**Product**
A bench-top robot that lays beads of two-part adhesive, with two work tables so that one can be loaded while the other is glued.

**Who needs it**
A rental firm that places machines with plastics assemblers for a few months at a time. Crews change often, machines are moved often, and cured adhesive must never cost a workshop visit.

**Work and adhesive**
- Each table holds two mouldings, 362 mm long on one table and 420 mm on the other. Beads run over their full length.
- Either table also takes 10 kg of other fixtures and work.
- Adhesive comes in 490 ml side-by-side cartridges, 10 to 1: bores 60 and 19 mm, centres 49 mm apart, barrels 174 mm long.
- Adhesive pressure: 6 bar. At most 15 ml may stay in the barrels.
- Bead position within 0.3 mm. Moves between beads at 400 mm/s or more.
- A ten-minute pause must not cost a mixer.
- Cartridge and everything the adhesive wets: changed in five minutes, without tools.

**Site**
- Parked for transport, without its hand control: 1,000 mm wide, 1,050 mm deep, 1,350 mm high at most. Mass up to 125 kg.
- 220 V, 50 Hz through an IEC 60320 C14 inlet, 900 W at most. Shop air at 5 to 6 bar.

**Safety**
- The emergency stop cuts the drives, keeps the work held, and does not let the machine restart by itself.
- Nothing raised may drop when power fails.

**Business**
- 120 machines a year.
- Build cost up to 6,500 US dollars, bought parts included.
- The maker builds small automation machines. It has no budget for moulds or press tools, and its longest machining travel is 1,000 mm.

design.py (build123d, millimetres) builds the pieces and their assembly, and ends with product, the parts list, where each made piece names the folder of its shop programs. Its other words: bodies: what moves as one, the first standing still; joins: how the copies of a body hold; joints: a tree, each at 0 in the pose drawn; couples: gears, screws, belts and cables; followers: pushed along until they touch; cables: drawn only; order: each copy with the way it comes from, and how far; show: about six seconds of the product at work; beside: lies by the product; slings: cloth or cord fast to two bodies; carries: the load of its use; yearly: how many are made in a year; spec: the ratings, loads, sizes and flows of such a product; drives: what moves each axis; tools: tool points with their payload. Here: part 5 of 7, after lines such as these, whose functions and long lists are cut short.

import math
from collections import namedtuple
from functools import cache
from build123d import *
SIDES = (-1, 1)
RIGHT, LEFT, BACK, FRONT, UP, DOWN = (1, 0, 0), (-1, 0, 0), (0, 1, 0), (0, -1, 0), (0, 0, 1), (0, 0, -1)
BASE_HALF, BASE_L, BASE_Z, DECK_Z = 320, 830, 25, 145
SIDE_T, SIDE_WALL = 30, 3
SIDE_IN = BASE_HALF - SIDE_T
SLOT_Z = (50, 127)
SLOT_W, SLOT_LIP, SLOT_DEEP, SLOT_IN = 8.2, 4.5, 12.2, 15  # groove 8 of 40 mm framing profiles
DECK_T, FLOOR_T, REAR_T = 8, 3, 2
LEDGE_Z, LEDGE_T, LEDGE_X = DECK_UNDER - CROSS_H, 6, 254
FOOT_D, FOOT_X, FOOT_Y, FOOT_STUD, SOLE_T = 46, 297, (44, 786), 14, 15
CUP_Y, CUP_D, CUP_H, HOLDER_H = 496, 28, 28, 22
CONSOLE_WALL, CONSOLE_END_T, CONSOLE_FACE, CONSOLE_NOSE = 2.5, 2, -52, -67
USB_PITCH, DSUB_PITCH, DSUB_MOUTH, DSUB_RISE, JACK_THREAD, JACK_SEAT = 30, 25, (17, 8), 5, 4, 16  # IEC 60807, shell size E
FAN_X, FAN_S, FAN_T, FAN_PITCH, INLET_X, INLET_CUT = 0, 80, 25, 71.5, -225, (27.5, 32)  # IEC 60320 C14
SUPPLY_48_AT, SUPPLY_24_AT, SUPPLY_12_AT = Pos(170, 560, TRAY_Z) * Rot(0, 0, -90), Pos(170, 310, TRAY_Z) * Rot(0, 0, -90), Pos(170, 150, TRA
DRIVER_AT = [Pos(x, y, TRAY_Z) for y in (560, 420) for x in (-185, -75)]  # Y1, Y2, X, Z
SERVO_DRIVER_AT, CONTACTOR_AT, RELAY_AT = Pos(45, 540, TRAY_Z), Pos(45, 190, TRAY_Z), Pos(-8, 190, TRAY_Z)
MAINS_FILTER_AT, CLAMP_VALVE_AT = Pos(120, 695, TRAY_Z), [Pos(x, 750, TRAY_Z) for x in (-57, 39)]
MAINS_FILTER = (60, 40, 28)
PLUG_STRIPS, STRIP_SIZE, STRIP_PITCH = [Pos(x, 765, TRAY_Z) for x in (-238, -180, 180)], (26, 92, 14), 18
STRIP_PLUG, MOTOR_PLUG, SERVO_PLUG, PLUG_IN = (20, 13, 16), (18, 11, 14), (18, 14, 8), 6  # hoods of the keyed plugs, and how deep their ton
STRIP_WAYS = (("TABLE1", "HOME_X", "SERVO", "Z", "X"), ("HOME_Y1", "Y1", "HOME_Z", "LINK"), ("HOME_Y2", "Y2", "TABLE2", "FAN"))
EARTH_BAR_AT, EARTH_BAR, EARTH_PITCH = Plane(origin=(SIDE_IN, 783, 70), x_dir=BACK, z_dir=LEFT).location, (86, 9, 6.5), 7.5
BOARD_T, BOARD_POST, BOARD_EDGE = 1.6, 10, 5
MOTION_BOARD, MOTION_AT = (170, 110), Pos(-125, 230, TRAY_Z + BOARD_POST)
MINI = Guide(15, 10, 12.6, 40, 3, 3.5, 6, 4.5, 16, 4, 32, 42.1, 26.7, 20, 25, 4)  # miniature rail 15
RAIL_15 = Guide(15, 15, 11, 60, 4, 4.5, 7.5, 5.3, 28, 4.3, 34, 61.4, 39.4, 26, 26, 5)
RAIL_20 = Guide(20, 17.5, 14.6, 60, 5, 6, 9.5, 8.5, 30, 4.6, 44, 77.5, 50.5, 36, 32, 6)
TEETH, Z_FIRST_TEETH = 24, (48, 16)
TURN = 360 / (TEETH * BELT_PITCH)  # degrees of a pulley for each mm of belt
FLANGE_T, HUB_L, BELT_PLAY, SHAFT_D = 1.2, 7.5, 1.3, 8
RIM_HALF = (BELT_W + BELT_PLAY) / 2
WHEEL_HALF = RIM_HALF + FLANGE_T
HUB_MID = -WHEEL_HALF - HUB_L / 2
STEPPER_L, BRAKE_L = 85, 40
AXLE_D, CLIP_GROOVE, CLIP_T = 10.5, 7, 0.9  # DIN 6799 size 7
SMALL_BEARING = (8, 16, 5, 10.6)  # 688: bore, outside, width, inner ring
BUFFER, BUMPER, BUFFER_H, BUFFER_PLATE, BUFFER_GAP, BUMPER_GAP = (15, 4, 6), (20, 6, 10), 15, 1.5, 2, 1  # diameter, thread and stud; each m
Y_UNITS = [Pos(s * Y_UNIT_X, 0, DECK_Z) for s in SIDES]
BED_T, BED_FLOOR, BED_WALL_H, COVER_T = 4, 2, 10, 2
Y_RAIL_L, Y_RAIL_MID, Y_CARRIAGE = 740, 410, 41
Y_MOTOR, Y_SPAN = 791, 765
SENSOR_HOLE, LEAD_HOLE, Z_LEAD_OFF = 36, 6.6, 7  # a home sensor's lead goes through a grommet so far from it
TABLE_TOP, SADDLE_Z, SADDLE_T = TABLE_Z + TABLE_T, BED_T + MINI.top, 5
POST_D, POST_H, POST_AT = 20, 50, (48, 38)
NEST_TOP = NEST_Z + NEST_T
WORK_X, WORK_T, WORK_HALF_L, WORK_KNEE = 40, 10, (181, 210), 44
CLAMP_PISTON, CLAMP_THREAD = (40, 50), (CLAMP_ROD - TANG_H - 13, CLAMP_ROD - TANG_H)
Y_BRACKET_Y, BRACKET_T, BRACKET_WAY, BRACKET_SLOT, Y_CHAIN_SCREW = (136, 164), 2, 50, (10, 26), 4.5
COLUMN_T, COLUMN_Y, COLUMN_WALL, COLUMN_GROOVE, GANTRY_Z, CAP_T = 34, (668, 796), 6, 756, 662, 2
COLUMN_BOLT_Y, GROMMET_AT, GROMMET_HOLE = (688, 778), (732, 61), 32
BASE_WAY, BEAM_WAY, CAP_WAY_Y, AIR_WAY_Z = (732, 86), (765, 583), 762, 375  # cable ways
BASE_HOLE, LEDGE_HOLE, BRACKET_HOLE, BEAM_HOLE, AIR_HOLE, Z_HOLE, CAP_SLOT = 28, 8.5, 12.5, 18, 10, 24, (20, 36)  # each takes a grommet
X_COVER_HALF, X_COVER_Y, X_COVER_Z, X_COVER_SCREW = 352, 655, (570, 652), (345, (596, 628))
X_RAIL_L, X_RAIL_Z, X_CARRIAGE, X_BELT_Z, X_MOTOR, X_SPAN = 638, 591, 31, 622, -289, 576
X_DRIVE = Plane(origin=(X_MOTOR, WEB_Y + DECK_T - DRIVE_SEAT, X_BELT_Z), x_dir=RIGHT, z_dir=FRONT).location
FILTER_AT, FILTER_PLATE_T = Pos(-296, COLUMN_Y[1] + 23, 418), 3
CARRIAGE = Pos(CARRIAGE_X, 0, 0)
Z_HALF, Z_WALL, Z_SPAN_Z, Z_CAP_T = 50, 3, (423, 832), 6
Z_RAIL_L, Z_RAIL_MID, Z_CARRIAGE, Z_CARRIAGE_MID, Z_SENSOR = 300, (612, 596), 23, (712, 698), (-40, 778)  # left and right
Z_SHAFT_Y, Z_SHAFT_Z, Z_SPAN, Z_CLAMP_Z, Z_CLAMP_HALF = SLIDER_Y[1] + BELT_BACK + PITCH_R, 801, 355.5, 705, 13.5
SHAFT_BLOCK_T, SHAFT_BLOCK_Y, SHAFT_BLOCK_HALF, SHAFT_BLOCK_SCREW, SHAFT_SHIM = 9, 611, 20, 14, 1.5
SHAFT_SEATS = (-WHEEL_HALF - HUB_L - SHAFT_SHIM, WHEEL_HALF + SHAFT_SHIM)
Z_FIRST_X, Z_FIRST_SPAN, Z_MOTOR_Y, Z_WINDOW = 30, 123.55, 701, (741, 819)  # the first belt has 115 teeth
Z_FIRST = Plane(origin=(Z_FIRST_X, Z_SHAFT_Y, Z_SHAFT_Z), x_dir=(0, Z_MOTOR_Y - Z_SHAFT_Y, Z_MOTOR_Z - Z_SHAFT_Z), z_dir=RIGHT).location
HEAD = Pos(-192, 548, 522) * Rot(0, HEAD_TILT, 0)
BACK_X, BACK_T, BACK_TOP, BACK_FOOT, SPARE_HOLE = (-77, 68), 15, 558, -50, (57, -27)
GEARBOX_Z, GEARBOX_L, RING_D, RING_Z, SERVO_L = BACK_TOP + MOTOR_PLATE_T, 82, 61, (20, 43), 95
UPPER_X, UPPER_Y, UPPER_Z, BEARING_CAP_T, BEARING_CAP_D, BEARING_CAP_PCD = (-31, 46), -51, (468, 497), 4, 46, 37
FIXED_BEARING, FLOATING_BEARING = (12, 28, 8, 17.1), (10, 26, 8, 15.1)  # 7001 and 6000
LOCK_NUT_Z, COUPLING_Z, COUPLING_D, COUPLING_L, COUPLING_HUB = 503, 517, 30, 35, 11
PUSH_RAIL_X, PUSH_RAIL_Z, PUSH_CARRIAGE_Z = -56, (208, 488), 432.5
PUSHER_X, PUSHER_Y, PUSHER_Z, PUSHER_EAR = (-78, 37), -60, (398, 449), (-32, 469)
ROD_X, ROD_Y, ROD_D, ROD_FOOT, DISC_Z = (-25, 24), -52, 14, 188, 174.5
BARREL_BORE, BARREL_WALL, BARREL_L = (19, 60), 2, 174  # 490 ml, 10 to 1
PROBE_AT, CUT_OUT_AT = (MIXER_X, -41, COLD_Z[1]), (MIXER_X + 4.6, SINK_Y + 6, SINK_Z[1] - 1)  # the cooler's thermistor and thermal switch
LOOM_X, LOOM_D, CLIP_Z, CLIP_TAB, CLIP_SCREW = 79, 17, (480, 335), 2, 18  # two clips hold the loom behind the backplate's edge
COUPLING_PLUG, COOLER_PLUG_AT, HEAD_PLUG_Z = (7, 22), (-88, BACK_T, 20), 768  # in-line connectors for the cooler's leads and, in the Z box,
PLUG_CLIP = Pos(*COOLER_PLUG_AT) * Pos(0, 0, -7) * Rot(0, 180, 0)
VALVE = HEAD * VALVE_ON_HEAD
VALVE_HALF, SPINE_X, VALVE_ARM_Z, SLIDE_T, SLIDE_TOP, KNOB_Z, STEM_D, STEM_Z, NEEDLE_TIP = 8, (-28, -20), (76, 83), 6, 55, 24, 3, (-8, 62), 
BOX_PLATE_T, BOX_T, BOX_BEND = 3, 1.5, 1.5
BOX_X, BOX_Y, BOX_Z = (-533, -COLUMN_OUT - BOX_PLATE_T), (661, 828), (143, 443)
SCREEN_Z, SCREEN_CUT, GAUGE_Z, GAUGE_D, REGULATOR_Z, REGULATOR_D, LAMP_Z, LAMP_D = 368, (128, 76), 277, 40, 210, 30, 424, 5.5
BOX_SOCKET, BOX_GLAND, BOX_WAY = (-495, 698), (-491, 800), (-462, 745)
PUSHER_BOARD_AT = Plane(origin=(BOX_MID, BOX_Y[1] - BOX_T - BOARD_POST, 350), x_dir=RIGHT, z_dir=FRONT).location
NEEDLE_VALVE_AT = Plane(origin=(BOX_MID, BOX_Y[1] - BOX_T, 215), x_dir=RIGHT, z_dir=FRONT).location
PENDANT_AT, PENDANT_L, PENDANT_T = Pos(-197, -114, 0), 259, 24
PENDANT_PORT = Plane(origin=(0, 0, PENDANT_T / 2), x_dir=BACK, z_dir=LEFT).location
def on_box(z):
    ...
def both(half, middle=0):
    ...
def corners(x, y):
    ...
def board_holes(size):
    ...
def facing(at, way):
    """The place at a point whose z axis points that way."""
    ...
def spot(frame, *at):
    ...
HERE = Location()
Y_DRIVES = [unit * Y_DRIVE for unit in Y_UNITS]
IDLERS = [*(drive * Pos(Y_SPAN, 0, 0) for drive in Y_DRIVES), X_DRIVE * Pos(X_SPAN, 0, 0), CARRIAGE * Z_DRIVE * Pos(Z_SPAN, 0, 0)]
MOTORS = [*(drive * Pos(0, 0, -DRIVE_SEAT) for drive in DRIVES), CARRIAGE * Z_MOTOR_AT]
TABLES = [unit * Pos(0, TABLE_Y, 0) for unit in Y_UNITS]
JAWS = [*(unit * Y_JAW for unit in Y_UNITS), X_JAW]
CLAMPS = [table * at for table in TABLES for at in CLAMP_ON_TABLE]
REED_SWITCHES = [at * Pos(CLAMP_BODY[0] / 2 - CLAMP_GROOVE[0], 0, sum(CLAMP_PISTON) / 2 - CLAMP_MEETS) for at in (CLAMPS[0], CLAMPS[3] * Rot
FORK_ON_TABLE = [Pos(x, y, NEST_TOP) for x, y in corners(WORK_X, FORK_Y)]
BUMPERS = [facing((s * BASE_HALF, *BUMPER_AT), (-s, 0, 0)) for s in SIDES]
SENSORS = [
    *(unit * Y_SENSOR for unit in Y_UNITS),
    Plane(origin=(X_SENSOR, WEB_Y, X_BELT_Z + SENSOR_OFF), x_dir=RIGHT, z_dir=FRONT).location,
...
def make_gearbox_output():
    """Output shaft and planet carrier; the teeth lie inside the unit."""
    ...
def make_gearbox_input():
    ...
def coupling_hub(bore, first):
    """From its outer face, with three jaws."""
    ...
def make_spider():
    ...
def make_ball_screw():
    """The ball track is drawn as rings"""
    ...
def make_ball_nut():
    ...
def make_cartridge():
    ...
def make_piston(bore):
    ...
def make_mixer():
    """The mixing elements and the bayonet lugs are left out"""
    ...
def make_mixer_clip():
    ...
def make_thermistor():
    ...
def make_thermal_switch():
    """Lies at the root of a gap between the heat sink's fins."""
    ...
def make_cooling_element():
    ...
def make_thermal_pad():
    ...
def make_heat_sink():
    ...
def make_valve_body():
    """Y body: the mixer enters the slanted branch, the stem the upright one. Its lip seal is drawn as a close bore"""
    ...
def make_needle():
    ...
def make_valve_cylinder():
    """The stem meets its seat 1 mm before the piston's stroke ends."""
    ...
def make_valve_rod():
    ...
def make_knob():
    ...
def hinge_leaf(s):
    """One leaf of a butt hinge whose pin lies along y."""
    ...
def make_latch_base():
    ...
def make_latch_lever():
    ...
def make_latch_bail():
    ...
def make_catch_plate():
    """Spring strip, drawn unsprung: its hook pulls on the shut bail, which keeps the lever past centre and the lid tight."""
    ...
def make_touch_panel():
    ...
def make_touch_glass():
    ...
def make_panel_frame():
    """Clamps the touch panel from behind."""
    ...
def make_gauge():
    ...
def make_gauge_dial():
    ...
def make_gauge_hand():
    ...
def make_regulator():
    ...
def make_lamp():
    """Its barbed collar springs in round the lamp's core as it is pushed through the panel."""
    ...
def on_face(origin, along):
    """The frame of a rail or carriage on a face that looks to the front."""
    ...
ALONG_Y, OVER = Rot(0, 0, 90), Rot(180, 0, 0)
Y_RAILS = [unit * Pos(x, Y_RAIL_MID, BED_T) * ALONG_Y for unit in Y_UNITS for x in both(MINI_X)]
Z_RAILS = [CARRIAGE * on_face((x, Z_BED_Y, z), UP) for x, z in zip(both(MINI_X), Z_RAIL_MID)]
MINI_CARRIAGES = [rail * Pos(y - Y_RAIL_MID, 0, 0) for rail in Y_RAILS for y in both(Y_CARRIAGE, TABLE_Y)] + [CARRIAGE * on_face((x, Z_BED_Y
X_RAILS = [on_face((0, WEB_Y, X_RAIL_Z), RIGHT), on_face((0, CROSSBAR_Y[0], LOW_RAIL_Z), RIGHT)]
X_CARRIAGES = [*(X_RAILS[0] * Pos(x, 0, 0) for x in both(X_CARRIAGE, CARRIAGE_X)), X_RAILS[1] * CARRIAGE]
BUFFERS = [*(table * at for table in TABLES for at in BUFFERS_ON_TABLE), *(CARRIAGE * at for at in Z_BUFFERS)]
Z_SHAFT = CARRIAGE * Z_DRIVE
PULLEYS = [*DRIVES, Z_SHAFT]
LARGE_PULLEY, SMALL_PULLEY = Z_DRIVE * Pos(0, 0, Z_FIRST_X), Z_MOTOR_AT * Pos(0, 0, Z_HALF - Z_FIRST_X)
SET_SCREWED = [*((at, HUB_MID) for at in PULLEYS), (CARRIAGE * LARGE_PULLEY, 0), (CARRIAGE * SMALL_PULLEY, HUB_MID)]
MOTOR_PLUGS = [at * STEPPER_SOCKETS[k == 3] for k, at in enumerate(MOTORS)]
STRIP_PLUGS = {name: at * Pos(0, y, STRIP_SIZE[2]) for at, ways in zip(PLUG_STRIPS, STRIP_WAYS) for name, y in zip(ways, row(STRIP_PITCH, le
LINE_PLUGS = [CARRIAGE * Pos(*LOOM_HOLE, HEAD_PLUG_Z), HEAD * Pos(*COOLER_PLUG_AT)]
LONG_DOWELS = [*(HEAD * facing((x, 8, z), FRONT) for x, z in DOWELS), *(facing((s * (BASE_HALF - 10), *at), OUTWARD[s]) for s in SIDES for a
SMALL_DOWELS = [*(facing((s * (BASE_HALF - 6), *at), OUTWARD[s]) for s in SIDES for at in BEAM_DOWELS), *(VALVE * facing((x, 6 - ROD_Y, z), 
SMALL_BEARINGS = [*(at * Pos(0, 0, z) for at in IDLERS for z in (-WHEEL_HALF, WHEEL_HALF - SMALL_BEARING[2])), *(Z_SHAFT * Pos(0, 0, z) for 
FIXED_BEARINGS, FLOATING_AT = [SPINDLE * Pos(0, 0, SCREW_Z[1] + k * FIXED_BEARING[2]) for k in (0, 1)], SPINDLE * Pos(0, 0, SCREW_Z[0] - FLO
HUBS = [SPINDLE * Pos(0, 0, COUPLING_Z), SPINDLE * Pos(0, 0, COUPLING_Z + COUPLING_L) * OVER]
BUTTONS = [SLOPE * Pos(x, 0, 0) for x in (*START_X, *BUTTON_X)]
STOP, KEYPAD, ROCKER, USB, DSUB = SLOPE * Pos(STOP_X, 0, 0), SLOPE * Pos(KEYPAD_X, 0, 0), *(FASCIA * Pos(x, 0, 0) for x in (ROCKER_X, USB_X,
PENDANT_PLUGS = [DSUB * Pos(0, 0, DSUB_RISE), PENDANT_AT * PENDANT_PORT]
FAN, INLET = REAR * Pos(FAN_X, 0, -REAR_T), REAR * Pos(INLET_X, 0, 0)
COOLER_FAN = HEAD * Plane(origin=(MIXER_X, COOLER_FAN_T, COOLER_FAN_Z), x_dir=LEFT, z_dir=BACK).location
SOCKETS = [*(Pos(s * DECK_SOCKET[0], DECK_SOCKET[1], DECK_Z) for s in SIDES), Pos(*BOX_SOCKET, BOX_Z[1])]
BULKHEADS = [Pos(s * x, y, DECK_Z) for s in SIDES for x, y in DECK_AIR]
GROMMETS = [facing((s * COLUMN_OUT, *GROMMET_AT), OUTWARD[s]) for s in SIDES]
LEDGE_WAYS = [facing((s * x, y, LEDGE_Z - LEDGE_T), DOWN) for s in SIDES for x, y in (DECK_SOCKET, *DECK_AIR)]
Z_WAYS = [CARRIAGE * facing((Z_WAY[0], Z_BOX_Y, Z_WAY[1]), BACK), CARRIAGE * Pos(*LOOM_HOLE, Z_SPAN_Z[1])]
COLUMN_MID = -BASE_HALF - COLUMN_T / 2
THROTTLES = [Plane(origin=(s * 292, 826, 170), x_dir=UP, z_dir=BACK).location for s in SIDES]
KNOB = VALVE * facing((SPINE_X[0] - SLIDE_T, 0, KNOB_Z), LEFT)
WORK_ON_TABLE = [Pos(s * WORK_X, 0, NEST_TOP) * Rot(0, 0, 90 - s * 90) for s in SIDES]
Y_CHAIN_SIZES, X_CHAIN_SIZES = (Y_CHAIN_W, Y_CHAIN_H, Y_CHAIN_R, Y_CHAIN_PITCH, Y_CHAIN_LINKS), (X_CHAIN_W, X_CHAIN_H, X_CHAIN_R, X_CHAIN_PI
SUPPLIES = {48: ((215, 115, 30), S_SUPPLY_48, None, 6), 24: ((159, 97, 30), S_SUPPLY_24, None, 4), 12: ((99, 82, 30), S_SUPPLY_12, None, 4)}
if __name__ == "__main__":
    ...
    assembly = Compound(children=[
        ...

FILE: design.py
        Location() * make_left_lug(),  # Left lug-1
        Location() * make_right_lug(),  # Right lug-1
        Location() * make_rating_plate(),  # Rating plate-1
        Location() * make_cup_holder(),  # Cup holder-1
        Pos(0, CUP_Y, DECK_Z) * make_cup(),  # Purge cup-1
        *[Pos(x, y, 0) * make_foot() for x in both(FOOT_X) for y in FOOT_Y],  # Foot
        *[at * make_button_body() for at in BUTTONS],  # Button body
        *[at * make_button_cap() for at in BUTTONS],  # Button cap
        *[at * make_button_ring() for at in BUTTONS[:2]],  # Button light
        *[at * make_button_ring() for at in BUTTONS[2:]],  # Button seal
        *[at * Pos(0, 0, -CONSOLE_WALL) * OVER * hexagon_nut(22, 25, 3) for at in BUTTONS],  # Button nut
        STOP * make_stop_body(),  # Stop body-1
        STOP * make_stop_head(),  # Stop head-1
        STOP * ring(22, 29, (-CONSOLE_WALL - 6, -CONSOLE_WALL)),  # Stop nut-1
        STOP * make_stop_contacts(),  # Stop contacts-1
        ROCKER * make_rocker_housing(),  # Rocker housing-1
        ROCKER * make_rocker(),  # Rocker-1
        KEYPAD * make_keypad(),  # Keypad-1
        KEYPAD * make_digits(),  # Keypad display-1
        USB * make_usb_socket(),  # USB socket-1
        DSUB * make_pendant_socket(),  # Pendant socket-1
        *[at * make_jack_post() for at in JACK_POSTS],  # Jack post
        *[at * dsub_plug() for at in PENDANT_PLUGS],  # Pendant plug
        *[at * Pos(x, 0, 0) * make_jack_screw() for at in PENDANT_PLUGS for x in both(DSUB_PITCH / 2)],  # Jack screw
        PENDANT_AT * make_pendant(),  # Pendant-1
        PENDANT_AT * make_pendant_screen(),  # Pendant screen-1
        PENDANT_AT * make_pendant_keys(),  # Pendant keys-1
        FAN * make_fan(FAN_S, FAN_T, FAN_PITCH, CLEARANCE[4]),  # Base fan-1
        INLET * make_inlet(),  # Mains inlet-1
        *[MOTION_AT * Pos(x, y, -BOARD_POST) * make_standoff() for x, y in board_holes(MOTION_BOARD)],  # Board standoff
        MOTION_AT * make_motion_board(),  # Motion board-1
        SUPPLY_48_AT * make_supply(*SUPPLIES[48]),  # Motor supply-1
        SUPPLY_24_AT * make_supply(*SUPPLIES[24]),  # Logic supply-1
        SUPPLY_12_AT * make_supply(*SUPPLIES[12]),  # Cooler supply-1
        *[at * cased_unit((75, 100, 33), S_DRIVER, 3) for at in DRIVER_AT],  # Stepper driver
        SERVO_DRIVER_AT * cased_unit((120, 146, 40), S_SERVO_DRIVER, 4),  # Servo driver-1
        CONTACTOR_AT * cased_unit((45, 66, 40), S_CONTACTOR, 2),  # Contactor-1
        RELAY_AT * cased_unit((40, 90, 45), S_RELAY, 4),  # Safety relay-1
        PLUG_STRIPS[0] * make_plug_strip(len(STRIP_WAYS[0])),  # Long plug strip-1
        *[at * make_plug_strip(len(STRIP_WAYS[1])) for at in PLUG_STRIPS[1:]],  # Plug strip
        *[at * keyed_plug(STRIP_PLUG) for at in STRIP_PLUGS.values()],  # Strip plug
        EARTH_BAR_AT * make_earth_bar(),  # Earth bar-1
        *[at * cased_unit((22, 116, 9), S_STRIP, 10) for at in S_STRIP.frames],  # Terminal strip
        MAINS_FILTER_AT * cased_unit(MAINS_FILTER, S_MAINS_FILTER),  # Mains filter-1
        MAINS_FILTER_AT * make_filter_terminals(),  # Filter terminals-1
        *[at * make_earth_washer() for at in EARTHS],  # Earth washer
        *[at * make_earth_tag() for at in EARTHS],  # Earth tag
        *[at * make_grommet(LEDGE_HOLE, LEDGE_T, 1.5) for at in LEDGE_WAYS],  # Ledge grommet
        facing((-SIDE_IN, *BASE_WAY), RIGHT) * make_grommet(BASE_HOLE, SIDE_T + COLUMN_WALL, 2),  # Base sleeve-1
        *[at * make_solenoid_valve() for at in (*CLAMP_VALVE_AT, NEEDLE_VALVE_AT)],  # Solenoid valve
        *[at * make_bulkhead() for at in BULKHEADS],  # Bulkhead fitting
        *[at * make_round_socket() for at in SOCKETS],  # Round socket
        *[at * make_round_plug() for at in SOCKETS],  # Round plug
        SOCKETS[2] * Pos(0, 0, -BOX_T) * OVER * hexagon_nut(12, 15, 2.5),  # Panel nut-1
        *[at * make_throttles() for at in THROTTLES],  # Clamp throttles

        *[unit * make_y_bed() for unit in Y_UNITS],  # Y bed
        *[unit * make_y_cover() for unit in Y_UNITS],  # Y cover
        *[unit * end * make_y_end_plate() for unit in Y_UNITS for end in Y_ENDS],  # Y end plate
        *[at * make_rail(MINI, Y_RAIL_L) for at in Y_RAILS],  # Y rail
        *[at * make_carriage(MINI) for at in MINI_CARRIAGES],  # Miniature carriage
        *[at * buffer_rubber(BUFFER) for at in BUFFERS],  # Buffer
        *[at * buffer_core(BUFFER) for at in BUFFERS],  # Buffer core
        *[at * make_sensor() for at in SENSORS],  # Photo sensor
        *[at * make_grommet(LEAD_HOLE, BED_FLOOR + DECK_T, 1) for at in LEAD_WAYS[:2]],  # Bed grommet
        *[at * make_grommet(LEAD_HOLE, DECK_T, 1) for at in LEAD_WAYS[2:]],  # Lead grommet
        *[at * make_sensor_plug() for at in SENSORS],  # Sensor plug
        *[at * stepper(STEPPER_L) for at in MOTORS[:3]],  # Stepper
        *[at * make_stepper_rotor() for at in MOTORS[:3]],  # Stepper rotor
        *[at * keyed_plug(MOTOR_PLUG) for at in MOTOR_PLUGS[:3]],  # Stepper plug
        *[at * make_pulley() for at in PULLEYS],  # Pulley
        *[at * hole * Pos(0, 0, -flat) * make_set_screw(4) for at, z in SET_SCREWED for hole, flat in zip(hub_holes(z), (0.5, 0))],  # Pulley set screw
        *[at * make_idler_plate() for at in IDLERS[:3]],  # Idler plate
        *[at * make_tension_block() for at in IDLERS[:3]],  # Tension block
        *[at * make_idler_axle() for at in IDLERS],  # Idler axle
        *[at * Rot(0, 0, span * TURN) * make_idler() for at, span in zip(IDLERS, (Y_SPAN, Y_SPAN, X_SPAN, Z_SPAN))],  # Idler
        *[at * inner_ring(SMALL_BEARING) for at in SMALL_BEARINGS],  # Small bearing inner
        *[at * outer_ring(SMALL_BEARING) for at in SMALL_BEARINGS],  # Small bearing outer
        *[at * ring(SHAFT_D + 0.1, AXLE_D, both(WHEEL_HALF - SMALL_BEARING[2])) for at in IDLERS],  # Idler spacer
        *[at * Pos(0, 0, WHEEL_HALF + 0.05) * open_clip(CLIP_GROOVE, 14, CLIP_T, 6) for at in IDLERS],  # Axle clip
        *[at * make_belt(Y_SPAN) for at in Y_DRIVES],  # Y belt
        *[at * make_belt_jaw() for at in JAWS],  # Belt jaw
        *[at * make_belt_plate() for at in JAWS],  # Belt plate
        *[at * make_y_saddle() for at in TABLES],  # Y saddle
        *[at * make_table() for at in TABLES],  # Table
        *[at * Pos(x, y, TABLE_TOP) * make_post() for at in TABLES for x, y in corners(*POST_AT)],  # Post
        *[at * make_nest_plate() for at in TABLES],  # Nest plate
        *[at * fork * make_fork() for at in TABLES for fork in FORK_ON_TABLE],  # Fork
        *[at * Pos(x, y, NEST_TOP) * make_rest_pin() for at in TABLES for x, y in PINS_AT],  # Rest pin
        *[at * make_clamp_body() for at in CLAMPS],  # Clamp cylinder
        *[at * make_reed_switch() for at in REED_SWITCHES],  # Reed switch
        *[at * make_clamp_piston() for at in CLAMPS],  # Clamp piston
        *[at * make_clamp_rod() for at in CLAMPS],  # Clamp rod
        *[at * make_clamp_post() for at in CLAMPS],  # Clamp post
        *[at * make_clamp_arm() for at in CLAMPS],  # Clamp arm
        *[at * make_clamp_pad() for at in CLAMPS],  # Clamp pad
        *[TABLES[0] * at * make_workpiece(WORK_HALF_L[0]) for at in WORK_ON_TABLE],  # Short workpiece
        *[TABLES[1] * at * make_workpiece(WORK_HALF_L[1]) for at in WORK_ON_TABLE],  # Long workpiece
        *[at * make_y_chain_bracket() for at in Y_BRACKETS],  # Y chain bracket
        *[at * facing((BRACKET_T, 0, BRACKET_WAY), RIGHT) * make_grommet(BRACKET_HOLE, BRACKET_T, 1.5) for at in Y_BRACKETS],  # Bracket grommet
        *[at * make_chain(*Y_CHAIN_SIZES, S_Y_CHAIN_FOOT, 7) for at in Y_CHAINS],  # Y chain
        *[at * make_chain_end(*Y_CHAIN_SIZES, S_Y_CHAIN_HEAD) for at in Y_CHAINS],  # Y chain end

        Location() * make_left_column(),  # Left column-1
        Location() * make_right_column(),  # Right column-1

        Location() * make_left_column_cap(),  # Left column cap-1
        Location() * make_right_column_cap(),  # Right column cap-1
        *[Plane(origin=(s * (BASE_HALF - SLOT_LIP), y, z), x_dir=BACK, z_dir=OUTWARD[s]).location * make_slot_nut() for s in SIDES for y in COLUMN_BOLT_Y for z in SLOT_Z],  # Slot nut
        GROMMETS[0] * make_grommet(GROMMET_HOLE, COLUMN_WALL, 4),  # Column grommet-1
        GROMMETS[1] * make_grommet(GROMMET_HOLE, COLUMN_WALL, 4, skin=True),  # Blind grommet-1
        facing((-BASE_HALF, *BEAM_WAY), RIGHT) * make_grommet(BEAM_HOLE, COLUMN_WALL, 2),  # Beam grommet-1
        facing((COLUMN_MID, COLUMN_Y[1], AIR_WAY_Z), BACK) * make_grommet(AIR_HOLE, COLUMN_WALL, 1.5),  # Air grommet-1
        Pos(COLUMN_MID, CAP_WAY_Y, GANTRY_Z) * make_oval_grommet(),  # Cap grommet-1
        *[at * make_dowel(5, 16) for at in (LONG_DOWELS[0], *LONG_DOWELS[1::2])],  # Dowel
        *[at * make_diamond_pin(5, 16) for at in diamond_places(LONG_DOWELS[1:])],  # Diamond pin
        *[at * make_dowel(4, 12) for at in SMALL_DOWELS[::2]],  # Small dowel
        *[at * make_diamond_pin(4, 12) for at in diamond_places(SMALL_DOWELS)],  # Small diamond pin
        Location() * make_beam(),  # Beam-1
        Location() * make_beam_cover(),  # Beam cover-1
        *[Pos(0, 0, sum(X_COVER_SCREW[1]) / 2) * Rot(0, turn, 0) * Pos(0, 0, -sum(X_COVER_SCREW[1]) / 2) * make_cover_spacer() for turn in (180, 0)],  # Cover spacer
        Location() * make_beam_back(),  # Beam back-1
        Location() * make_crossbar(),  # Crossbar-1
        *[at * make_crossbar_angle() for at in ANGLES],  # Crossbar angle
        *[at * make_rail(RAIL_15, X_RAIL_L) for at in X_RAILS],  # X rail
        *[at * make_carriage(RAIL_15) for at in X_CARRIAGES],  # X carriage
        *[at * buffer_rubber(BUMPER) for at in BUMPERS],  # Bumper
        *[at * buffer_core(BUMPER) for at in BUMPERS],  # Bumper core
        X_DRIVE * make_belt(X_SPAN),  # X belt-1
        X_CHAIN * make_chain(*X_CHAIN_SIZES, S_X_CHAIN_FOOT, 1.2),  # X chain-1
        X_CHAIN * make_chain_end(*X_CHAIN_SIZES, S_X_CHAIN_HEAD),  # X chain end-1
        Location() * make_filter_plate(),  # Filter plate-1
        FILTER_AT * make_filter_body(),  # Filter body-1
        FILTER_AT * make_filter_knob(),  # Filter knob-1
        FILTER_AT * make_filter_bowl(),  # Filter bowl-1
        FILTER_AT * make_hand_valve(),  # Filter valve-1

        CARRIAGE * make_x_saddle(),  # X saddle-1
        CARRIAGE * make_low_spacer(),  # Low spacer-1
        CARRIAGE * make_z_housing(),  # Z housing-1
        CARRIAGE * make_z_box(),  # Z box-1
        CARRIAGE * make_z_box_floor(),  # Z box floor-1
        CARRIAGE * make_z_top_cap(),  # Z top cap-1
        CARRIAGE * make_z_foot_cap(),  # Z foot cap-1
        CARRIAGE * make_z_cover(),  # Z cover-1
        *[at * make_grommet(Z_HOLE, Z_CAP_T, 2) for at in Z_WAYS],  # Z grommet
        CARRIAGE * make_x_chain_bracket(),  # X chain bracket-1
        *[at * make_rail(MINI, Z_RAIL_L) for at in Z_RAILS],  # Z rail
        *[at * make_shaft_block() for at in SHAFT_BLOCKS],  # Shaft block
        Z_SHAFT * make_z_shaft(),  # Z shaft-1
        *[Z_SHAFT * Pos(0, 0, z) * ring(SHAFT_D + 0.1, AXLE_D, (0, SHAFT_SHIM)) for z in (SHAFT_SEATS[0], WHEEL_HALF)],  # Shaft shim
        Z_SHAFT * ring(SHAFT_D + 0.1, AXLE_D, (SHAFT_SEATS[1] + SMALL_BEARING[2], Z_FIRST_X - RIM_HALF)),  # Shaft spacer-1
        CARRIAGE * LARGE_PULLEY * make_large_pulley(first_belt_phase(LARGE_PULLEY, 0)),  # Large pulley-1
        CARRIAGE * SMALL_PULLEY * make_pulley(Z_FIRST_TEETH[1], first_belt_phase(SMALL_PULLEY, 44)),  # Small pulley-1
        CARRIAGE * Z_FIRST * make_belt(Z_FIRST_SPAN, Z_FIRST_TEETH),  # Z motor belt-1
        MOTORS[3] * stepper(STEPPER_L + BRAKE_L),  # Brake stepper-1
        MOTORS[3] * make_stepper_rotor(),  # Brake stepper rotor-1
        MOTOR_PLUGS[3] * keyed_plug(MOTOR_PLUG),  # Brake stepper plug-1
        *[at * coupler_half(-1) for at in LINE_PLUGS],  # Line socket
        *[at * coupler_half(1) for at in LINE_PLUGS],  # Line plug
        CARRIAGE * make_z_idler_block(),  # Z idler block-1
        Z_SHAFT * make_belt(Z_SPAN),  # Z belt-1
        CARRIAGE * make_z_slider(),  # Z slider-1
        CARRIAGE * make_z_belt_clamp(),  # Z belt clamp-1
        CARRIAGE * make_z_adapter(),  # Z adapter-1
        CARRIAGE * make_z_plate(),  # Z plate-1

        HEAD * make_backplate(),  # Backplate-1
        *[HEAD * Pos(LOOM_X, BACK_T, z) * make_loom_clip(LOOM_D) for z in CLIP_Z],  # Loom clip
        HEAD * PLUG_CLIP * make_loom_clip(2 * COUPLING_PLUG[0]),  # Plug clip-1
        HEAD * make_motor_plate(),  # Motor plate-1
        HEAD * make_upper_block(),  # Upper block-1
        HEAD * make_bearing_cap(),  # Bearing cap-1
        HEAD * make_lower_block(),  # Lower block-1
        HEAD * on_face((PUSH_RAIL_X, 0, sum(PUSH_RAIL_Z) / 2), UP) * make_rail(RAIL_20, PUSH_RAIL_Z[1] - PUSH_RAIL_Z[0]),  # Pusher rail-1
        HEAD * on_face((PUSH_RAIL_X, 0, PUSH_CARRIAGE_Z), UP) * make_carriage(RAIL_20),  # Pusher carriage-1
        SPINDLE * make_ball_screw(),  # Ball screw-1
        SPINDLE * make_ball_nut(),  # Ball nut-1
        *[at * inner_ring(FIXED_BEARING) for at in FIXED_BEARINGS],  # Fixed bearing inner
        *[at * outer_ring(FIXED_BEARING) for at in FIXED_BEARINGS],  # Fixed bearing outer
        FLOATING_AT * inner_ring(FLOATING_BEARING),  # Floating bearing inner-1
        FLOATING_AT * outer_ring(FLOATING_BEARING),  # Floating bearing outer-1
        FLOATING_AT * Pos(0, 0, -1.05) * open_clip(9.6, 13.2, 1, 2),  # Circlip-1
        SPINDLE * ring(12.1, 17, (UPPER_Z[1], LOCK_NUT_Z)),  # Bearing spacer-1
        SPINDLE * Pos(0, 0, LOCK_NUT_Z) * hexagon_nut(12, 19, 8),  # Bearing lock nut-1
        HUBS[0] * coupling_hub(10, 45),  # Lower coupling hub-1
        HUBS[1] * coupling_hub(14, -15),  # Upper coupling hub-1
        SPINDLE * Pos(0, 0, COUPLING_Z) * make_spider(),  # Coupling spider-1
        *[at * facing((flat + 8, 0, COUPLING_HUB / 2), RIGHT) * make_set_screw(8) for at, flat in zip(HUBS, (4.5, 6.5))],  # Coupling set screw
        GEARBOX * make_gearbox_front(),  # Gearbox front-1
        GEARBOX * ring(46.2, RING_D, RING_Z),  # Gearbox ring-1
        GEARBOX * make_gearbox_adapter(),  # Gearbox adapter-1
        GEARBOX * make_gearbox_output(),  # Gearbox output-1
        GEARBOX * make_gearbox_input(),  # Gearbox input-1
        SERVO * make_servo(),  # Servo-1
        SERVO * make_servo_rotor(),  # Servo rotor-1
        *[SERVO * at * keyed_plug(SERVO_PLUG) for at in SERVO_SOCKETS],  # Servo plug
        HEAD * make_pusher_block(),  # Pusher block-1
        HEAD * make_pusher_flag(),  # Pusher flag-1
        *[HEAD * Pos(x, ROD_Y, 0) * make_push_rod() for x in ROD_X],  # Push rod
        HEAD * Pos(ROD_X[0], ROD_Y, 0) * make_small_disc(),  # Small disc-1
        HEAD * Pos(ROD_X[1], ROD_Y, 0) * make_large_disc(),  # Large disc-1
        HEAD * make_cradle(),  # Cradle-1
        HEAD * make_cradle_top(),  # Cradle top-1
        HEAD * make_thrust_plate(),  # Thrust plate-1
        HEAD * make_lid(),  # Lid-1
        *[at * hinge_leaf(-1) for at in HINGES],  # Fixed leaf
        *[at * hinge_leaf(1) for at in HINGES],  # Moving leaf
        LATCH * make_latch_base(),  # Latch base-1
        LATCH * make_latch_lever(),  # Latch lever-1
        LATCH * make_latch_bail(),  # Latch bail-1
        LATCH * make_catch_plate(),  # Catch plate-1
        HEAD * make_cartridge(),  # Cartridge-1
        HEAD * Pos(ROD_X[0], ROD_Y, 0) * make_piston(BARREL_BORE[0]),  # Small piston-1
        HEAD * Pos(ROD_X[1], ROD_Y, 0) * make_piston(BARREL_BORE[1]),  # Large piston-1
        OUTLET * make_mixer(),  # Mixer-1
        OUTLET * make_mixer_clip(),  # Mixer clip-1
        HEAD * make_heat_sink(),  # Heat sink-1
        HEAD * make_cooling_element(),  # Cooling element-1
        HEAD * make_thermal_pad(),  # Thermal pad-1
        HEAD * Pos(*PROBE_AT) * make_thermistor(),  # Thermistor-1
        HEAD * Pos(*CUT_OUT_AT) * make_thermal_switch(),  # Thermal cut-out-1
        COOLER_FAN * make_fan(COOLER_FAN_S, COOLER_FAN_T, COOLER_FAN_PITCH, CLEARANCE[3]),  # Cooler fan-1
        COOLER_FAN * make_fan_guard(),  # Fan guard-1
        HEAD * make_cold_block(),  # Cold block-1
        HEAD * make_jacket(),  # Jacket-1
        HEAD * make_mixer_cap(),  # Mixer cap-1
        VALVE * make_valve_bracket(),  # Valve bracket-1
        VALVE * make_valve_slide(),  # Valve slide-1
        KNOB * make_knob(),  # Valve knob-1
        VALVE * make_valve_body(),  # Valve body-1
        VALVE * make_needle(),  # Needle-1
        VALVE * make_valve_stem(),  # Valve stem-1
        VALVE * make_stem_coupler(),  # Stem coupler-1
        VALVE * make_valve_cylinder(),  # Valve cylinder-1
        VALVE * make_valve_rod(),  # Valve piston-1

        Location() * make_box_plate(),  # Box plate-1
        Location() * make_box_shell(),  # Box shell-1
        Location() * make_box_front(),  # Box front-1
        *[at * Pos(0, 0, BOX_T) * make_clinch_nut() for s in SIDES for at in S_BOX_FRONT[s].far_side()],  # Clinch nut
        *[at * hexagon_nut(3, 5.5, BOARD_POST) for at in S_BOX_SPACER.far_side()],  # Board spacer
        PUSHER_BOARD_AT * make_pusher_board(),  # Pusher board-1
        on_box(SCREEN_Z) * make_touch_panel(),  # Touch panel-1
        on_box(SCREEN_Z) * make_touch_glass(),  # Touch glass-1
        on_box(SCREEN_Z) * make_panel_frame(),  # Touch panel clamp-1
        on_box(GAUGE_Z) * make_gauge(),  # Gauge-1
        on_box(GAUGE_Z) * make_gauge_dial(),  # Gauge dial-1
        on_box(GAUGE_Z) * make_gauge_hand(),  # Gauge hand-1
        on_box(GAUGE_Z) * ring(GAUGE_D, GAUGE_D + 8, (-BOX_T - 5, -BOX_T)),  # Gauge nut-1
        on_box(REGULATOR_Z) * make_regulator(),  # Regulator-1
        on_box(REGULATOR_Z) * ring(REGULATOR_D, REGULATOR_D + 8, (0, 7)),  # Regulator nut-1
        on_box(LAMP_Z) * make_lamp(),  # Pilot lamp-1
        Pos(*BOX_GLAND, BOX_Z[1]) * make_gland(),  # Gland-1
        Pos(*BOX_GLAND, BOX_Z[1] - BOX_T) * OVER * hexagon_nut(12, 18, 5),  # Gland nut-1
        facing((*BOX_WAY, BOX_Z[0]), DOWN) * make_grommet(GROMMET_HOLE, BOX_T, 4),  # Box grommet-1

        *[at * hexagon_nut(3, 5.5, 2.4) for screws in (S_Y_CHAIN_HEAD, S_X_CHAIN_HEAD, S_BOX_SOLENOID) for at in screws.far_side()],  # Nut M3
        *[at * hexagon_nut(4, 7, 3.2) for screws in (S_BOX_SHELL, S_FAN, *S_EARTH_STUDS, S_Z_MOTOR) for at in screws.far_side()],  # Nut M4
        *[copy for copy in fitted("Button screw M4x20")],  # Button screw M4x20
        *[copy for copy in fitted("Button screw M4x45")],  # Button screw M4x45
        *[copy for copy in fitted("Button screw M5x10")],  # Button screw M5x10
        *[copy for copy in fitted("Cap screw M3x8")],  # Cap screw M3x8
        *[copy for copy in fitted("Cap screw M3x12")],  # Cap screw M3x12
        *[copy for copy in fitted("Cap screw M3x16")],  # Cap screw M3x16
        *[copy for copy in fitted("Cap screw M3x20")],  # Cap screw M3x20
        *[copy for copy in fitted("Cap screw M3x25")],  # Cap screw M3x25
        *[copy for copy in fitted("Cap screw M4x8")],  # Cap screw M4x8
        *[copy for copy in fitted("Cap screw M4x10")],  # Cap screw M4x10
        *[copy for copy in fitted("Cap screw M4x12")],  # Cap screw M4x12
        *[copy for copy in fitted("Cap screw M4x16")],  # Cap screw M4x16
        *[copy for copy in fitted("Cap screw M4x20")],  # Cap screw M4x20
        *[copy for copy in fitted("Cap screw M4x25")],  # Cap screw M4x25
        *[copy for copy in fitted("Cap screw M4x30")],  # Cap screw M4x30
        *[copy for copy in fitted("Cap screw M4x35")],  # Cap screw M4x35
        *[copy for copy in fitted("Cap screw M5x12")],  # Cap screw M5x12
        *[copy for copy in fitted("Cap screw M5x16")],  # Cap screw M5x16
        *[copy for copy in fitted("Cap screw M5x20")],  # Cap screw M5x20
        *[copy for copy in fitted("Cap screw M5x30")],  # Cap screw M5x30
        *[copy for copy in fitted("Cap screw M5x40")],  # Cap screw M5x40
        *[copy for copy in fitted("Cap screw M5x55")],  # Cap screw M5x55
        *[copy for copy in fitted("Cap screw M6x16")],  # Cap screw M6x16
        *[copy for copy in fitted("Cap screw M6x20")],  # Cap screw M6x20
        *[copy for copy in fitted("Cap screw M6x25")],  # Cap screw M6x25
        *[copy for copy in fitted("Cap screw M8x16")],  # Cap screw M8x16
        *[copy for copy in fitted("Hex screw M4x20")],  # Hex screw M4x20
        *[copy for copy in fitted("Pan screw M2x6")],  # Pan screw M2x6
        *[copy for copy in fitted("Pan screw M3x6")],  # Pan screw M3x6
        *[copy for copy in fitted("Pan screw M3x8")],  # Pan screw M3x8
        *[copy for copy in fitted("Pan screw M3x10")],  # Pan screw M3x10
        *[copy for copy in fitted("Pan screw M3x12")],  # Pan screw M3x12
        *[copy for copy in fitted("Pan screw M3x30")],  # Pan screw M3x30
        *[copy for copy in fitted("Pan screw M4x8")],  # Pan screw M4x8
        *[copy for copy in fitted("Pan screw M4x10")],  # Pan screw M4x10
        *[copy for copy in fitted("Pan screw M4x12")],  # Pan screw M4x12
        *[copy for copy in fitted("Pan screw M4x35")],  # Pan screw M4x35
        *[copy for copy in fitted("Sunk screw M3x8")],  # Sunk screw M3x8
        *[copy for copy in fitted("Sunk screw M3x12")],  # Sunk screw M3x12
        *[copy for copy in fitted("Sunk screw M4x10")],  # Sunk screw M4x10
        *[copy for copy in fitted("Sunk screw M4x16")],  # Sunk screw M4x16
        *[copy for copy in fitted("Sunk screw M4x20")],  # Sunk screw M4x20
        *[copy for copy in fitted("Sunk screw M6x20")],  # Sunk screw M6x20
    ])


# ================================================================ the product's pieces
def made(material, finish, *names, **more):
    return {name: {"folder": name.lower().replace(" ", "_"), "material": material, "finish": finish, **more} for name in names}


def unit(sold_as, *parts, **more):
    """A bought unit, from the name, material, finish, grams and threads of each part."""
    return {name: {"bought": sold_as, "material": material, "finish": finish, "grams": grams, **({"threads": threads} if threads else {}), **more} for name, material, finish, grams, *threads in parts}


def standard(code, *names):
    return {name: {"bought": code} for name in names}


def thread(male, d, zs, pitch=None, frame=HERE):
    return {"male": male, "d": d, "pitch": pitch or PITCH[d], "from": spot(frame, 0, 0, zs[0]), "to": spot(frame, 0, 0, zs[1])}


def takes(screws, deep, within=None):
    """The threads that these screws go into."""
    return [thread(False, screws.d, (-screws.grip, -screws.grip - deep), frame=p) for p in screws.places(within, ())]


def carriage_threads(guide):
    return [thread(False, guide.screw, (0, -guide.deep), frame=Pos(x, y, guide.top)) for x, y in corners(guide.along / 2, guide.across / 2)]


def hub_threads(z, r=SHAFT_D):
    return [thread(False, 4, (0, SHAFT_D / 2 - r), frame=hole) for hole in hub_holes(z, r)]


def grommet(name, hole, t, grams):
    return unit(f"rubber grommet for a {hole} mm hole, {t} mm wall", (name, "rubber", "black rubber", grams))


PLATE, PROFILE, SHEET, STEEL, STAINLESS, ACETAL = "aluminium 6061-T6", "aluminium 6063-T6", "aluminium 5052-H32", "steel DC01", "stainless steel 303", "acetal (POM)"
SILVER, BLACK, CREAM, BOX_PAINT = "aluminium", "black plastic", "#efe2b8 plastic", "#cfcdc2 paint"
MALE, FEMALE = True, False
ROD_THREADS = [thread(MALE, 8, (ROD_FOOT - 2, ROD_FOOT - 12)), thread(MALE, 8, (PUSHER_Z[0] + 2, PUSHER_Z[0] + 14))]
COUPLING_THREAD = lambda bore: thread(FEMALE, 4, (0, (bore - COUPLING_D) / 2), frame=facing((COUPLING_D / 2, 0, COUPLING_HUB / 2), RIGHT))

PIECES = {
    **made(PROFILE, SILVER, "Left side", "Right side", "Console", "Y bed", "Y cover", "Left column", "Right column", "Beam", "Beam cover", "Z housing", "Z box"),
    **made(PLATE, SILVER, "Cross member", "Deck", "Left lug", "Right lug", "Cup holder", "Idler plate", "Tension block", "Belt jaw", "Y end plate", "Y saddle", "Table", "Post", "Cover spacer", "Crossbar",
           "Crossbar angle", "X saddle", "Low spacer", "Z top cap", "Z foot cap", "Shaft block", "Z idler block", "Z slider", "Z belt clamp", "Z adapter", "Z plate", "Backplate",
           "Motor plate", "Upper block", "Bearing cap", "Lower block", "Cradle", "Cradle top", "Thrust plate", "Cold block", "Valve slide", "Valve bracket"),
    **made(PLATE, SILVER, "Pusher block", threads=[thread(FEMALE, 8, (0, 16), frame=Pos(x, ROD_Y, PUSHER_Z[0])) for x in ROD_X]),
    **made(PLATE, SILVER, "Small disc", "Large disc", threads=[thread(FEMALE, 8, (DISC_Z, ROD_FOOT))]),
    **made("mild steel S235", "blackened steel", "Clamp arm"),
    **made(SHEET, SILVER, "Console end", "Left column cap", "Right column cap", "Beam back", "Z box floor", "Z cover", "Filter plate", "Pusher flag", "Tray"),
    **made(SHEET, "#2f55a4 paint", "Rating plate"),
    **made(STEEL, "zinc steel", "Floor", "Belt plate"),
    **made(STEEL, "#c4c5c8 paint", "Rear panel"),
    **made("stainless steel 304", "grey steel", "Y chain bracket", "X chain bracket"),
    **made(STEEL, BOX_PAINT, "Box plate", "Box shell", "Box front"),
    **made(STAINLESS, "stainless steel", "Idler axle", "Z shaft", "Valve stem", "Rest pin"),
    **made(STAINLESS, "stainless steel", "Push rod", threads=ROD_THREADS),
    **made("free-cutting steel 11SMnPb30", "blackened steel", "Clamp post"),
    **made(ACETAL, CREAM, "Nest plate", "Fork", "Clamp pad"),
    **made(ACETAL, "#f1e9e8 plastic", "Lid", "Jacket", "Mixer cap", "Stem coupler"),
    **made("FR4", "green plastic", "Motion board", "Pusher board"),

    **{name: {"bought": f"{STANDARD[name.split()[0]]} {name.split()[2]}"} for name in FITTED},
    **standard("ISO4026 M4x4", "Pulley set screw"), **standard("ISO4026 M4x8", "Coupling set screw"), **standard("ISO4032 M3", "Nut M3"), **standard("ISO4032 M4", "Nut M4"), **standard("ISO2338 5x16", "Dowel"),
    **standard("ISO2338 4x12", "Small dowel"), **standard("DIN6799 7", "Axle clip"),
    **standard("BEARING 688", "Small bearing inner", "Small bearing outer"), **standard("BEARING 6000", "Floating bearing inner", "Floating bearing outer"),
    **unit("angular contact ball bearing 7001, 12 x 28 x 8", ("Fixed bearing inner", "bearing steel", "ground steel", 8), ("Fixed bearing outer", "bearing steel", "ground steel", 15)),
    **unit("diamond dowel pin 5 x 16, hardened and ground, shank p6, head 4.94", ("Diamond pin", "bearing steel", "ground steel", 1.9)),
    **unit("diamond dowel pin 4 x 12, hardened and ground, shank p6, head 3.94", ("Small diamond pin", "bearing steel", "ground steel", 0.9)),
    **unit("shaft circlip DIN 471 10 x 1", ("Circlip", "spring steel", "blackened steel", 0.4), flexible=True),
    **unit("spacer ring 12 x 17 x 6", ("Bearing spacer", "steel", "blackened steel", 5)),
    **unit("shim ring 8 x 10.5 x 1.5", ("Shaft shim", "steel", "steel", 0.4)),
    **unit("spacer sleeve 8 x 10.5 x 8.7", ("Idler spacer", "steel", "steel", 2.4)),
    **unit("spacer sleeve 8 x 10.5 x 6", ("Shaft spacer", "steel", "steel", 1.7)),
    **unit("bearing lock nut M12x1", ("Bearing lock nut", "steel", "blackened steel", 13, thread(FEMALE, 12, (0, 8), 1))),
    **unit("slot nut M8 for groove 8, with spring ball", ("Slot nut", "steel", "zinc steel", 11, thread(FEMALE, 8, (-6.4, 1.2)))),
    **unit("self-clinching nut M3 for 1.5 mm sheet", ("Clinch nut", "steel", "zinc steel", 0.5, thread(FEMALE, 3, (-BOX_T, 2)))),
    **unit("hexagon spacer M3 x 10, threaded through, brass", ("Board spacer", "brass", "brass", 1.6, thread(FEMALE, 3, (0, BOARD_POST)))),
    **unit("male-female hexagon standoff M3 x 10 + 6, brass", ("Board standoff", "brass", "brass", 2.2, thread(MALE, 3, (0, -6)), thread(FEMALE, 3, (10, 4)))),
    **unit("hex lock nut M12x1", ("Panel nut", "brass", "nickel", 2, thread(FEMALE, 12, (0, 2.5), 1))),
    **unit("rubber machine foot 46 x 25 with M8 stud, 100 kg", ("Foot", "rubber", "black rubber", 85, thread(MALE, 8, (BASE_Z, BASE_Z + FOOT_STUD)))),
    **unit("polyurethane stop buffer 15 x 15, 90 Shore A, M4 stud 6 long", ("Buffer", "polyurethane rubber", "black rubber", 2.9), ("Buffer core", "steel", "zinc steel", 2.6, thread(MALE, BUFFER[1], (0, -BUFFER[2])))),
    **unit("polyurethane stop buffer 20 x 15, 95 Shore A, M6 stud 10 long", ("Bumper", "polyurethane rubber", "black rubber", 5), ("Bumper core", "steel", "zinc steel", 5.8, thread(MALE, BUMPER[1], (0, -BUMPER[2])))),
    **grommet("Column grommet", GROMMET_HOLE, COLUMN_WALL, 5), **grommet("Box grommet", GROMMET_HOLE, BOX_T, 3), **grommet("Beam grommet", BEAM_HOLE, COLUMN_WALL, 1.5),
    **grommet("Air grommet", AIR_HOLE, COLUMN_WALL, 0.5), **grommet("Ledge grommet", LEDGE_HOLE, LEDGE_T, 0.4), **grommet("Bracket grommet", BRACKET_HOLE, BRACKET_T, 0.4), **grommet("Z grommet", Z_HOLE, Z_CAP_T, 2),
    **unit("blind rubber grommet for a 32 mm hole, 6 mm wall", ("Blind grommet", "rubber", "black rubber", 6)),
    **unit("oval rubber grommet for a 20 x 36 slot, 2 mm wall", ("Cap grommet", "rubber", "black rubber", 1.2)),
    **grommet("Bed grommet", LEAD_HOLE, BED_FLOOR + DECK_T, 0.3), **grommet("Lead grommet", LEAD_HOLE, DECK_T, 0.3),
    **unit("rubber cable sleeve for a 28 mm hole, 36 long", ("Base sleeve", "rubber", "black rubber", 8)),
    **unit("nylon P-clip for 17 mm, hole 4.5", ("Loom clip", "PA6", BLACK, 1.3)),
    **unit("nylon P-clip for 14 mm, hole 4.5", ("Plug clip", "PA6", BLACK, 1.1)),

    **unit("profile rail and carriage miniature 15, standard, cut to length, 4.61 kN", ("Y rail", "bearing steel", "ground steel", 780), ("Z rail", "bearing steel", "ground steel", 318),
           ("Miniature carriage", "bearing steel", "ground steel", 59, *carriage_threads(MINI))),
    **unit("profile rail and carriage 15, standard, 638 long, 11.4 kN", ("X rail", "bearing steel", "ground steel", 920), ("X carriage", "bearing steel", "ground steel", 180, *carriage_threads(RAIL_15))),
    **unit("profile rail and carriage 20, standard, 280 long, 17.8 kN", ("Pusher rail", "bearing steel", "ground steel", 620), ("Pusher carriage", "bearing steel", "ground steel", 300, *carriage_threads(RAIL_20))),
    **unit("closed-loop stepper motor NEMA 23, 1.9 N m, 4 A, with 1000-line encoder", ("Stepper", "steel", "black paint", 880), ("Stepper rotor", "steel", "steel", 270), ("Stepper plug", "PA6", BLACK, 4)),
    **unit("closed-loop stepper motor NEMA 23, 1.9 N m, 4 A, with 1000-line encoder and 24 V power-off brake of 2 N m", ("Brake stepper", "steel", "black paint", 1250), ("Brake stepper rotor", "steel", "steel", 270),
           ("Brake stepper plug", "PA6", BLACK, 4)),
    **unit("timing pulley HTD 3M, 24 teeth, 15 mm belt, bore 8", ("Pulley", "aluminium", SILVER, 19, *hub_threads(HUB_MID))),
    **unit("timing pulley HTD 3M, 48 teeth, 15 mm belt, bore 8, without flanges", ("Large pulley", "aluminium", SILVER, 63, *hub_threads(0, tip_radius(Z_FIRST_TEETH[0])))),
    **unit("timing pulley HTD 3M, 16 teeth, 15 mm belt, bore 8", ("Small pulley", "aluminium", SILVER, 8, *hub_threads(HUB_MID))),
    **unit("timing idler pulley HTD 3M, 24 teeth, 15 mm belt, for two 688 bearings", ("Idler", "aluminium", SILVER, 11)),
    **unit("timing belt HTD 3M, steel cord, 15 wide, open-ended, 1602 long", ("Y belt", "rubber", "black rubber", 53), flexible=True),
    **unit("timing belt HTD 3M, steel cord, 15 wide, open-ended, 1224 long", ("X belt", "rubber", "black rubber", 40), flexible=True),
    **unit("timing belt HTD 3M, steel cord, 15 wide, open-ended, 783 long", ("Z belt", "rubber", "black rubber", 26), flexible=True),
    **unit("timing belt HTD 3M, steel cord, 15 wide, endless, 345 long", ("Z motor belt", "rubber", "black rubber", 11), flexible=True),
    **unit("slotted photo sensor 24 V, 5 mm gap", ("Photo sensor", "PBT", BLACK, 3), ("Sensor plug", "PBT", "red plastic", 1.5)),
    **unit("drag chain 10 x 20, open, with end links", ("Y chain", "PA6", "#17181b plastic", 130), ("Y chain end", "PA6", "#17181b plastic", 4)),
    **unit("drag chain 15 x 32, closed, with end links", ("X chain", "PA6", "#17181b plastic", 290), ("X chain end", "PA6", "#17181b plastic", 9)),
    **unit("swing clamp air cylinder 20 bore, 90 degrees over 7.5, then 10 straight, 80 N at 5 bar, with flange", ("Clamp cylinder", "aluminium", SILVER, 130), ("Clamp piston", "aluminium", SILVER, 6),
           ("Clamp rod", "steel", "chrome", 64, thread(FEMALE, S_ARM.d, CLAMP_THREAD[::-1]))),
    **unit("reed switch for a cylinder's 4 mm groove, 24 V 50 mA, with clamping screw", ("Reed switch", "PBT", BLACK, 0.5)),
    **unit("customer's moulding, 362 long", ("Short workpiece", "PC-ABS", BLACK, 55), prop=True),
    **unit("customer's moulding, 420 long", ("Long workpiece", "PC-ABS", BLACK, 62), prop=True),
    **unit("throw-away cup 15 ml", ("Purge cup", "PP", "clear", 2)),

    **unit("AC servo motor 60 mm, 400 W, 1.27 N m, 220 V, with 17-bit encoder", ("Servo", "aluminium", "black paint", 900), ("Servo rotor", "steel", "steel", 280), ("Servo plug", "PA6", BLACK, 4)),
    **unit("planetary gearbox 60 mm, 10 to 1", ("Gearbox front", "aluminium", "black paint", 110), ("Gearbox ring", "steel", "#c9c39a paint", 225), ("Gearbox adapter", "aluminium", "black paint", 240, *takes(S_SERVO, 11, GEARBOX)),
           ("Gearbox output", "steel", "steel", 330), ("Gearbox input", "steel", "steel", 110)),
    **unit("jaw coupling 30 x 35, bores 10 and 14", ("Lower coupling hub", "aluminium", SILVER, 23, COUPLING_THREAD(10)), ("Upper coupling hub", "aluminium", SILVER, 21, COUPLING_THREAD(14)), ("Coupling spider", "TPU", "red plastic", 5)),
    **unit("ball screw and nut 16 x 5, thread 263 long, 13.5 kN", ("Ball screw", "bearing steel", "bright steel", 420, thread(MALE, 12, (LOCK_NUT_Z - 2, LOCK_NUT_Z + 10), 1)), ("Ball nut", "bearing steel", "grey steel", 220)),
    **unit("side-by-side adhesive cartridge 490 ml, 10 to 1", ("Cartridge", "PP", "#d9d6d2 plastic", 110), ("Small piston", "PP", "white plastic", 2), ("Large piston", "PP", "white plastic", 16)),
    **unit("static mixer 6.6 mm with retaining clip", ("Mixer", "PP", "grey plastic", 5), ("Mixer clip", "POM", "#d2502a plastic", 5)),
    **unit("throw-away Y valve body with stem seal and Luer nose", ("Valve body", "PP", "#e8e6e4 plastic", 2)),
    **unit("dispensing needle 18 G x 34, Luer hub", ("Needle", "stainless steel", "stainless steel", 1)),
    **unit("round air cylinder 10 x 5, 47 N at 6 bar, nose M8", ("Valve cylinder", "stainless steel", "stainless steel", 30, thread(MALE, 8, VALVE_ARM_Z)), ("Valve piston", "stainless steel", "stainless steel", 6, thread(MALE, 4, (STEM_Z[1], STEM_Z[1] + 10)))),
    **unit("star knob 20, M4x13 stud", ("Valve knob", "PA6", BLACK, 4, thread(MALE, 4, (0, -13)))),
    **unit("butt hinge 25 x 20 x 1, stainless steel", ("Fixed leaf", "stainless steel", "stainless steel", 2.7), ("Moving leaf", "stainless steel", "stainless steel", 2)),
    **unit("toggle latch 75 x 20 with wire bail, 500 N", ("Latch base", "steel", "nickel", 4.6), ("Latch lever", "steel", "nickel", 7.5), ("Latch bail", "steel", "nickel", 3.1)),
    **unit("spring catch plate for toggle latch 75", ("Catch plate", "spring steel", "nickel", 2.1), flexible=True),
    **unit("thermoelectric element 30 x 30, 12 V 3 A", ("Cooling element", "ceramic", "white plastic", 12)),
    **unit("self-adhesive thermal pad 30 x 30 x 1, 6 W/mK", ("Thermal pad", "silicone rubber", "grey rubber", 2.8)),
    **unit("NTC thermistor probe 10 k, 3 x 14", ("Thermistor", "epoxy", BLACK, 0.3)),
    **unit("bimetal thermal cut-out 70 C, 5 A, 15 x 6.5 x 3.2", ("Thermal cut-out", "PBT", "white plastic", 1)),
    **unit("heat sink 56 x 31 x 73, tapped", ("Heat sink", "aluminium", SILVER, 225, *takes(S_JACKET, 11), *takes(S_SINK, 11), *takes(S_COOLER_FAN, 11))),
    **unit("axial fan 50 x 50 x 10, 12 V 1 W", ("Cooler fan", "PBT", BLACK, 18)),
    **unit("pressed finger guard for a 50 mm fan", ("Fan guard", "steel", "nickel", 10)),

    **unit("stainless push button 22 mm with ring, momentary, 2 NO, 24 V 2 A", ("Button body", "stainless steel", "stainless steel", 29, thread(MALE, 22, (0, -16), 1)), ("Button cap", "stainless steel", "stainless steel", 5),
           ("Button light", "PC", "#2fd040 plastic", 1), ("Button seal", "PBT", BLACK, 1), ("Button nut", "brass", "nickel", 5, thread(FEMALE, 22, (0, 3), 1))),
    **unit("emergency stop button for a 22 mm hole, small head, twist release, 2 NC 6 A", ("Stop body", "PA6", "#e6a21c plastic", 14, thread(MALE, 22, (0, -16), 1.5)), ("Stop head", "PA6", "#c42b36 plastic", 9),
           ("Stop nut", "PA6", "grey plastic", 4, thread(FEMALE, 22, (-CONSOLE_WALL, -CONSOLE_WALL - 6), 1.5)), ("Stop contacts", "PA6", "grey plastic", 28)),
    **unit("snap-in mains rocker switch with lamp, 2-pole, 250 V 16 A", ("Rocker housing", "PA6", BLACK, 11), ("Rocker", "PC", "red plastic", 4)),
    **unit("program selector keypad with three digits, 24 V, snap-in", ("Keypad", "ABS", "#7d8288 plastic", 60), ("Keypad display", "PC", "#8c1020 plastic", 3)),
    **unit("panel USB A socket with ears", ("USB socket", "PVC", BLACK, 12, *takes(S_USB, 7, USB))),
    **unit("panel D-sub 9 socket with rivet nuts and jack posts M3", ("Pendant socket", "PBT", "nickel", 7, *(thread(FEMALE, 3, (-CONSOLE_WALL, -CONSOLE_WALL - JACK_THREAD), frame=Pos(x, 0, 0)) for x in both(DSUB_PITCH / 2))),
           ("Jack post", "brass", "nickel", 0.9, thread(MALE, 3, (0, -CONSOLE_WALL - JACK_THREAD)), thread(FEMALE, 3, (DSUB_RISE, 0.4)))),
    **unit("D-sub 9 plug of the pendant's cord", ("Pendant plug", "PVC", BLACK, 19), ("Jack screw", "steel", "nickel", 3, thread(MALE, 3, (1, 0.5 - JACK_THREAD)))),
    **unit("teach pendant with 5 inch screen, 24 V 3 W", ("Pendant", "ABS", "#4c4f55 plastic", 430, *(thread(FEMALE, 3, (0, -JACK_THREAD - 1), frame=PENDANT_PORT * Pos(x, 0, 0)) for x in both(DSUB_PITCH / 2))),
           ("Pendant screen", "glass", "#8590a8 plastic", 60), ("Pendant keys", "PET", "#b5604f plastic", 12)),
    **unit("axial fan 80 x 80 x 25, 24 V 2.4 W", ("Base fan", "PBT", BLACK, 75)),
    **unit("IEC appliance inlet C14, 10 A, with 6.3 A fuse, snap-in, 2 mm panel", ("Mains inlet", "PA6", BLACK, 17)),
    **unit("mains filter 250 V 6 A", ("Mains filter", "steel", "nickel", 106), ("Filter terminals", "PA6", BLACK, 4)),
    **unit("enclosed power supply 48 V 350 W, 7.3 A, 215 x 115 x 30", ("Motor supply", "aluminium", SILVER, 760, *takes(S_SUPPLY_48, 6))),
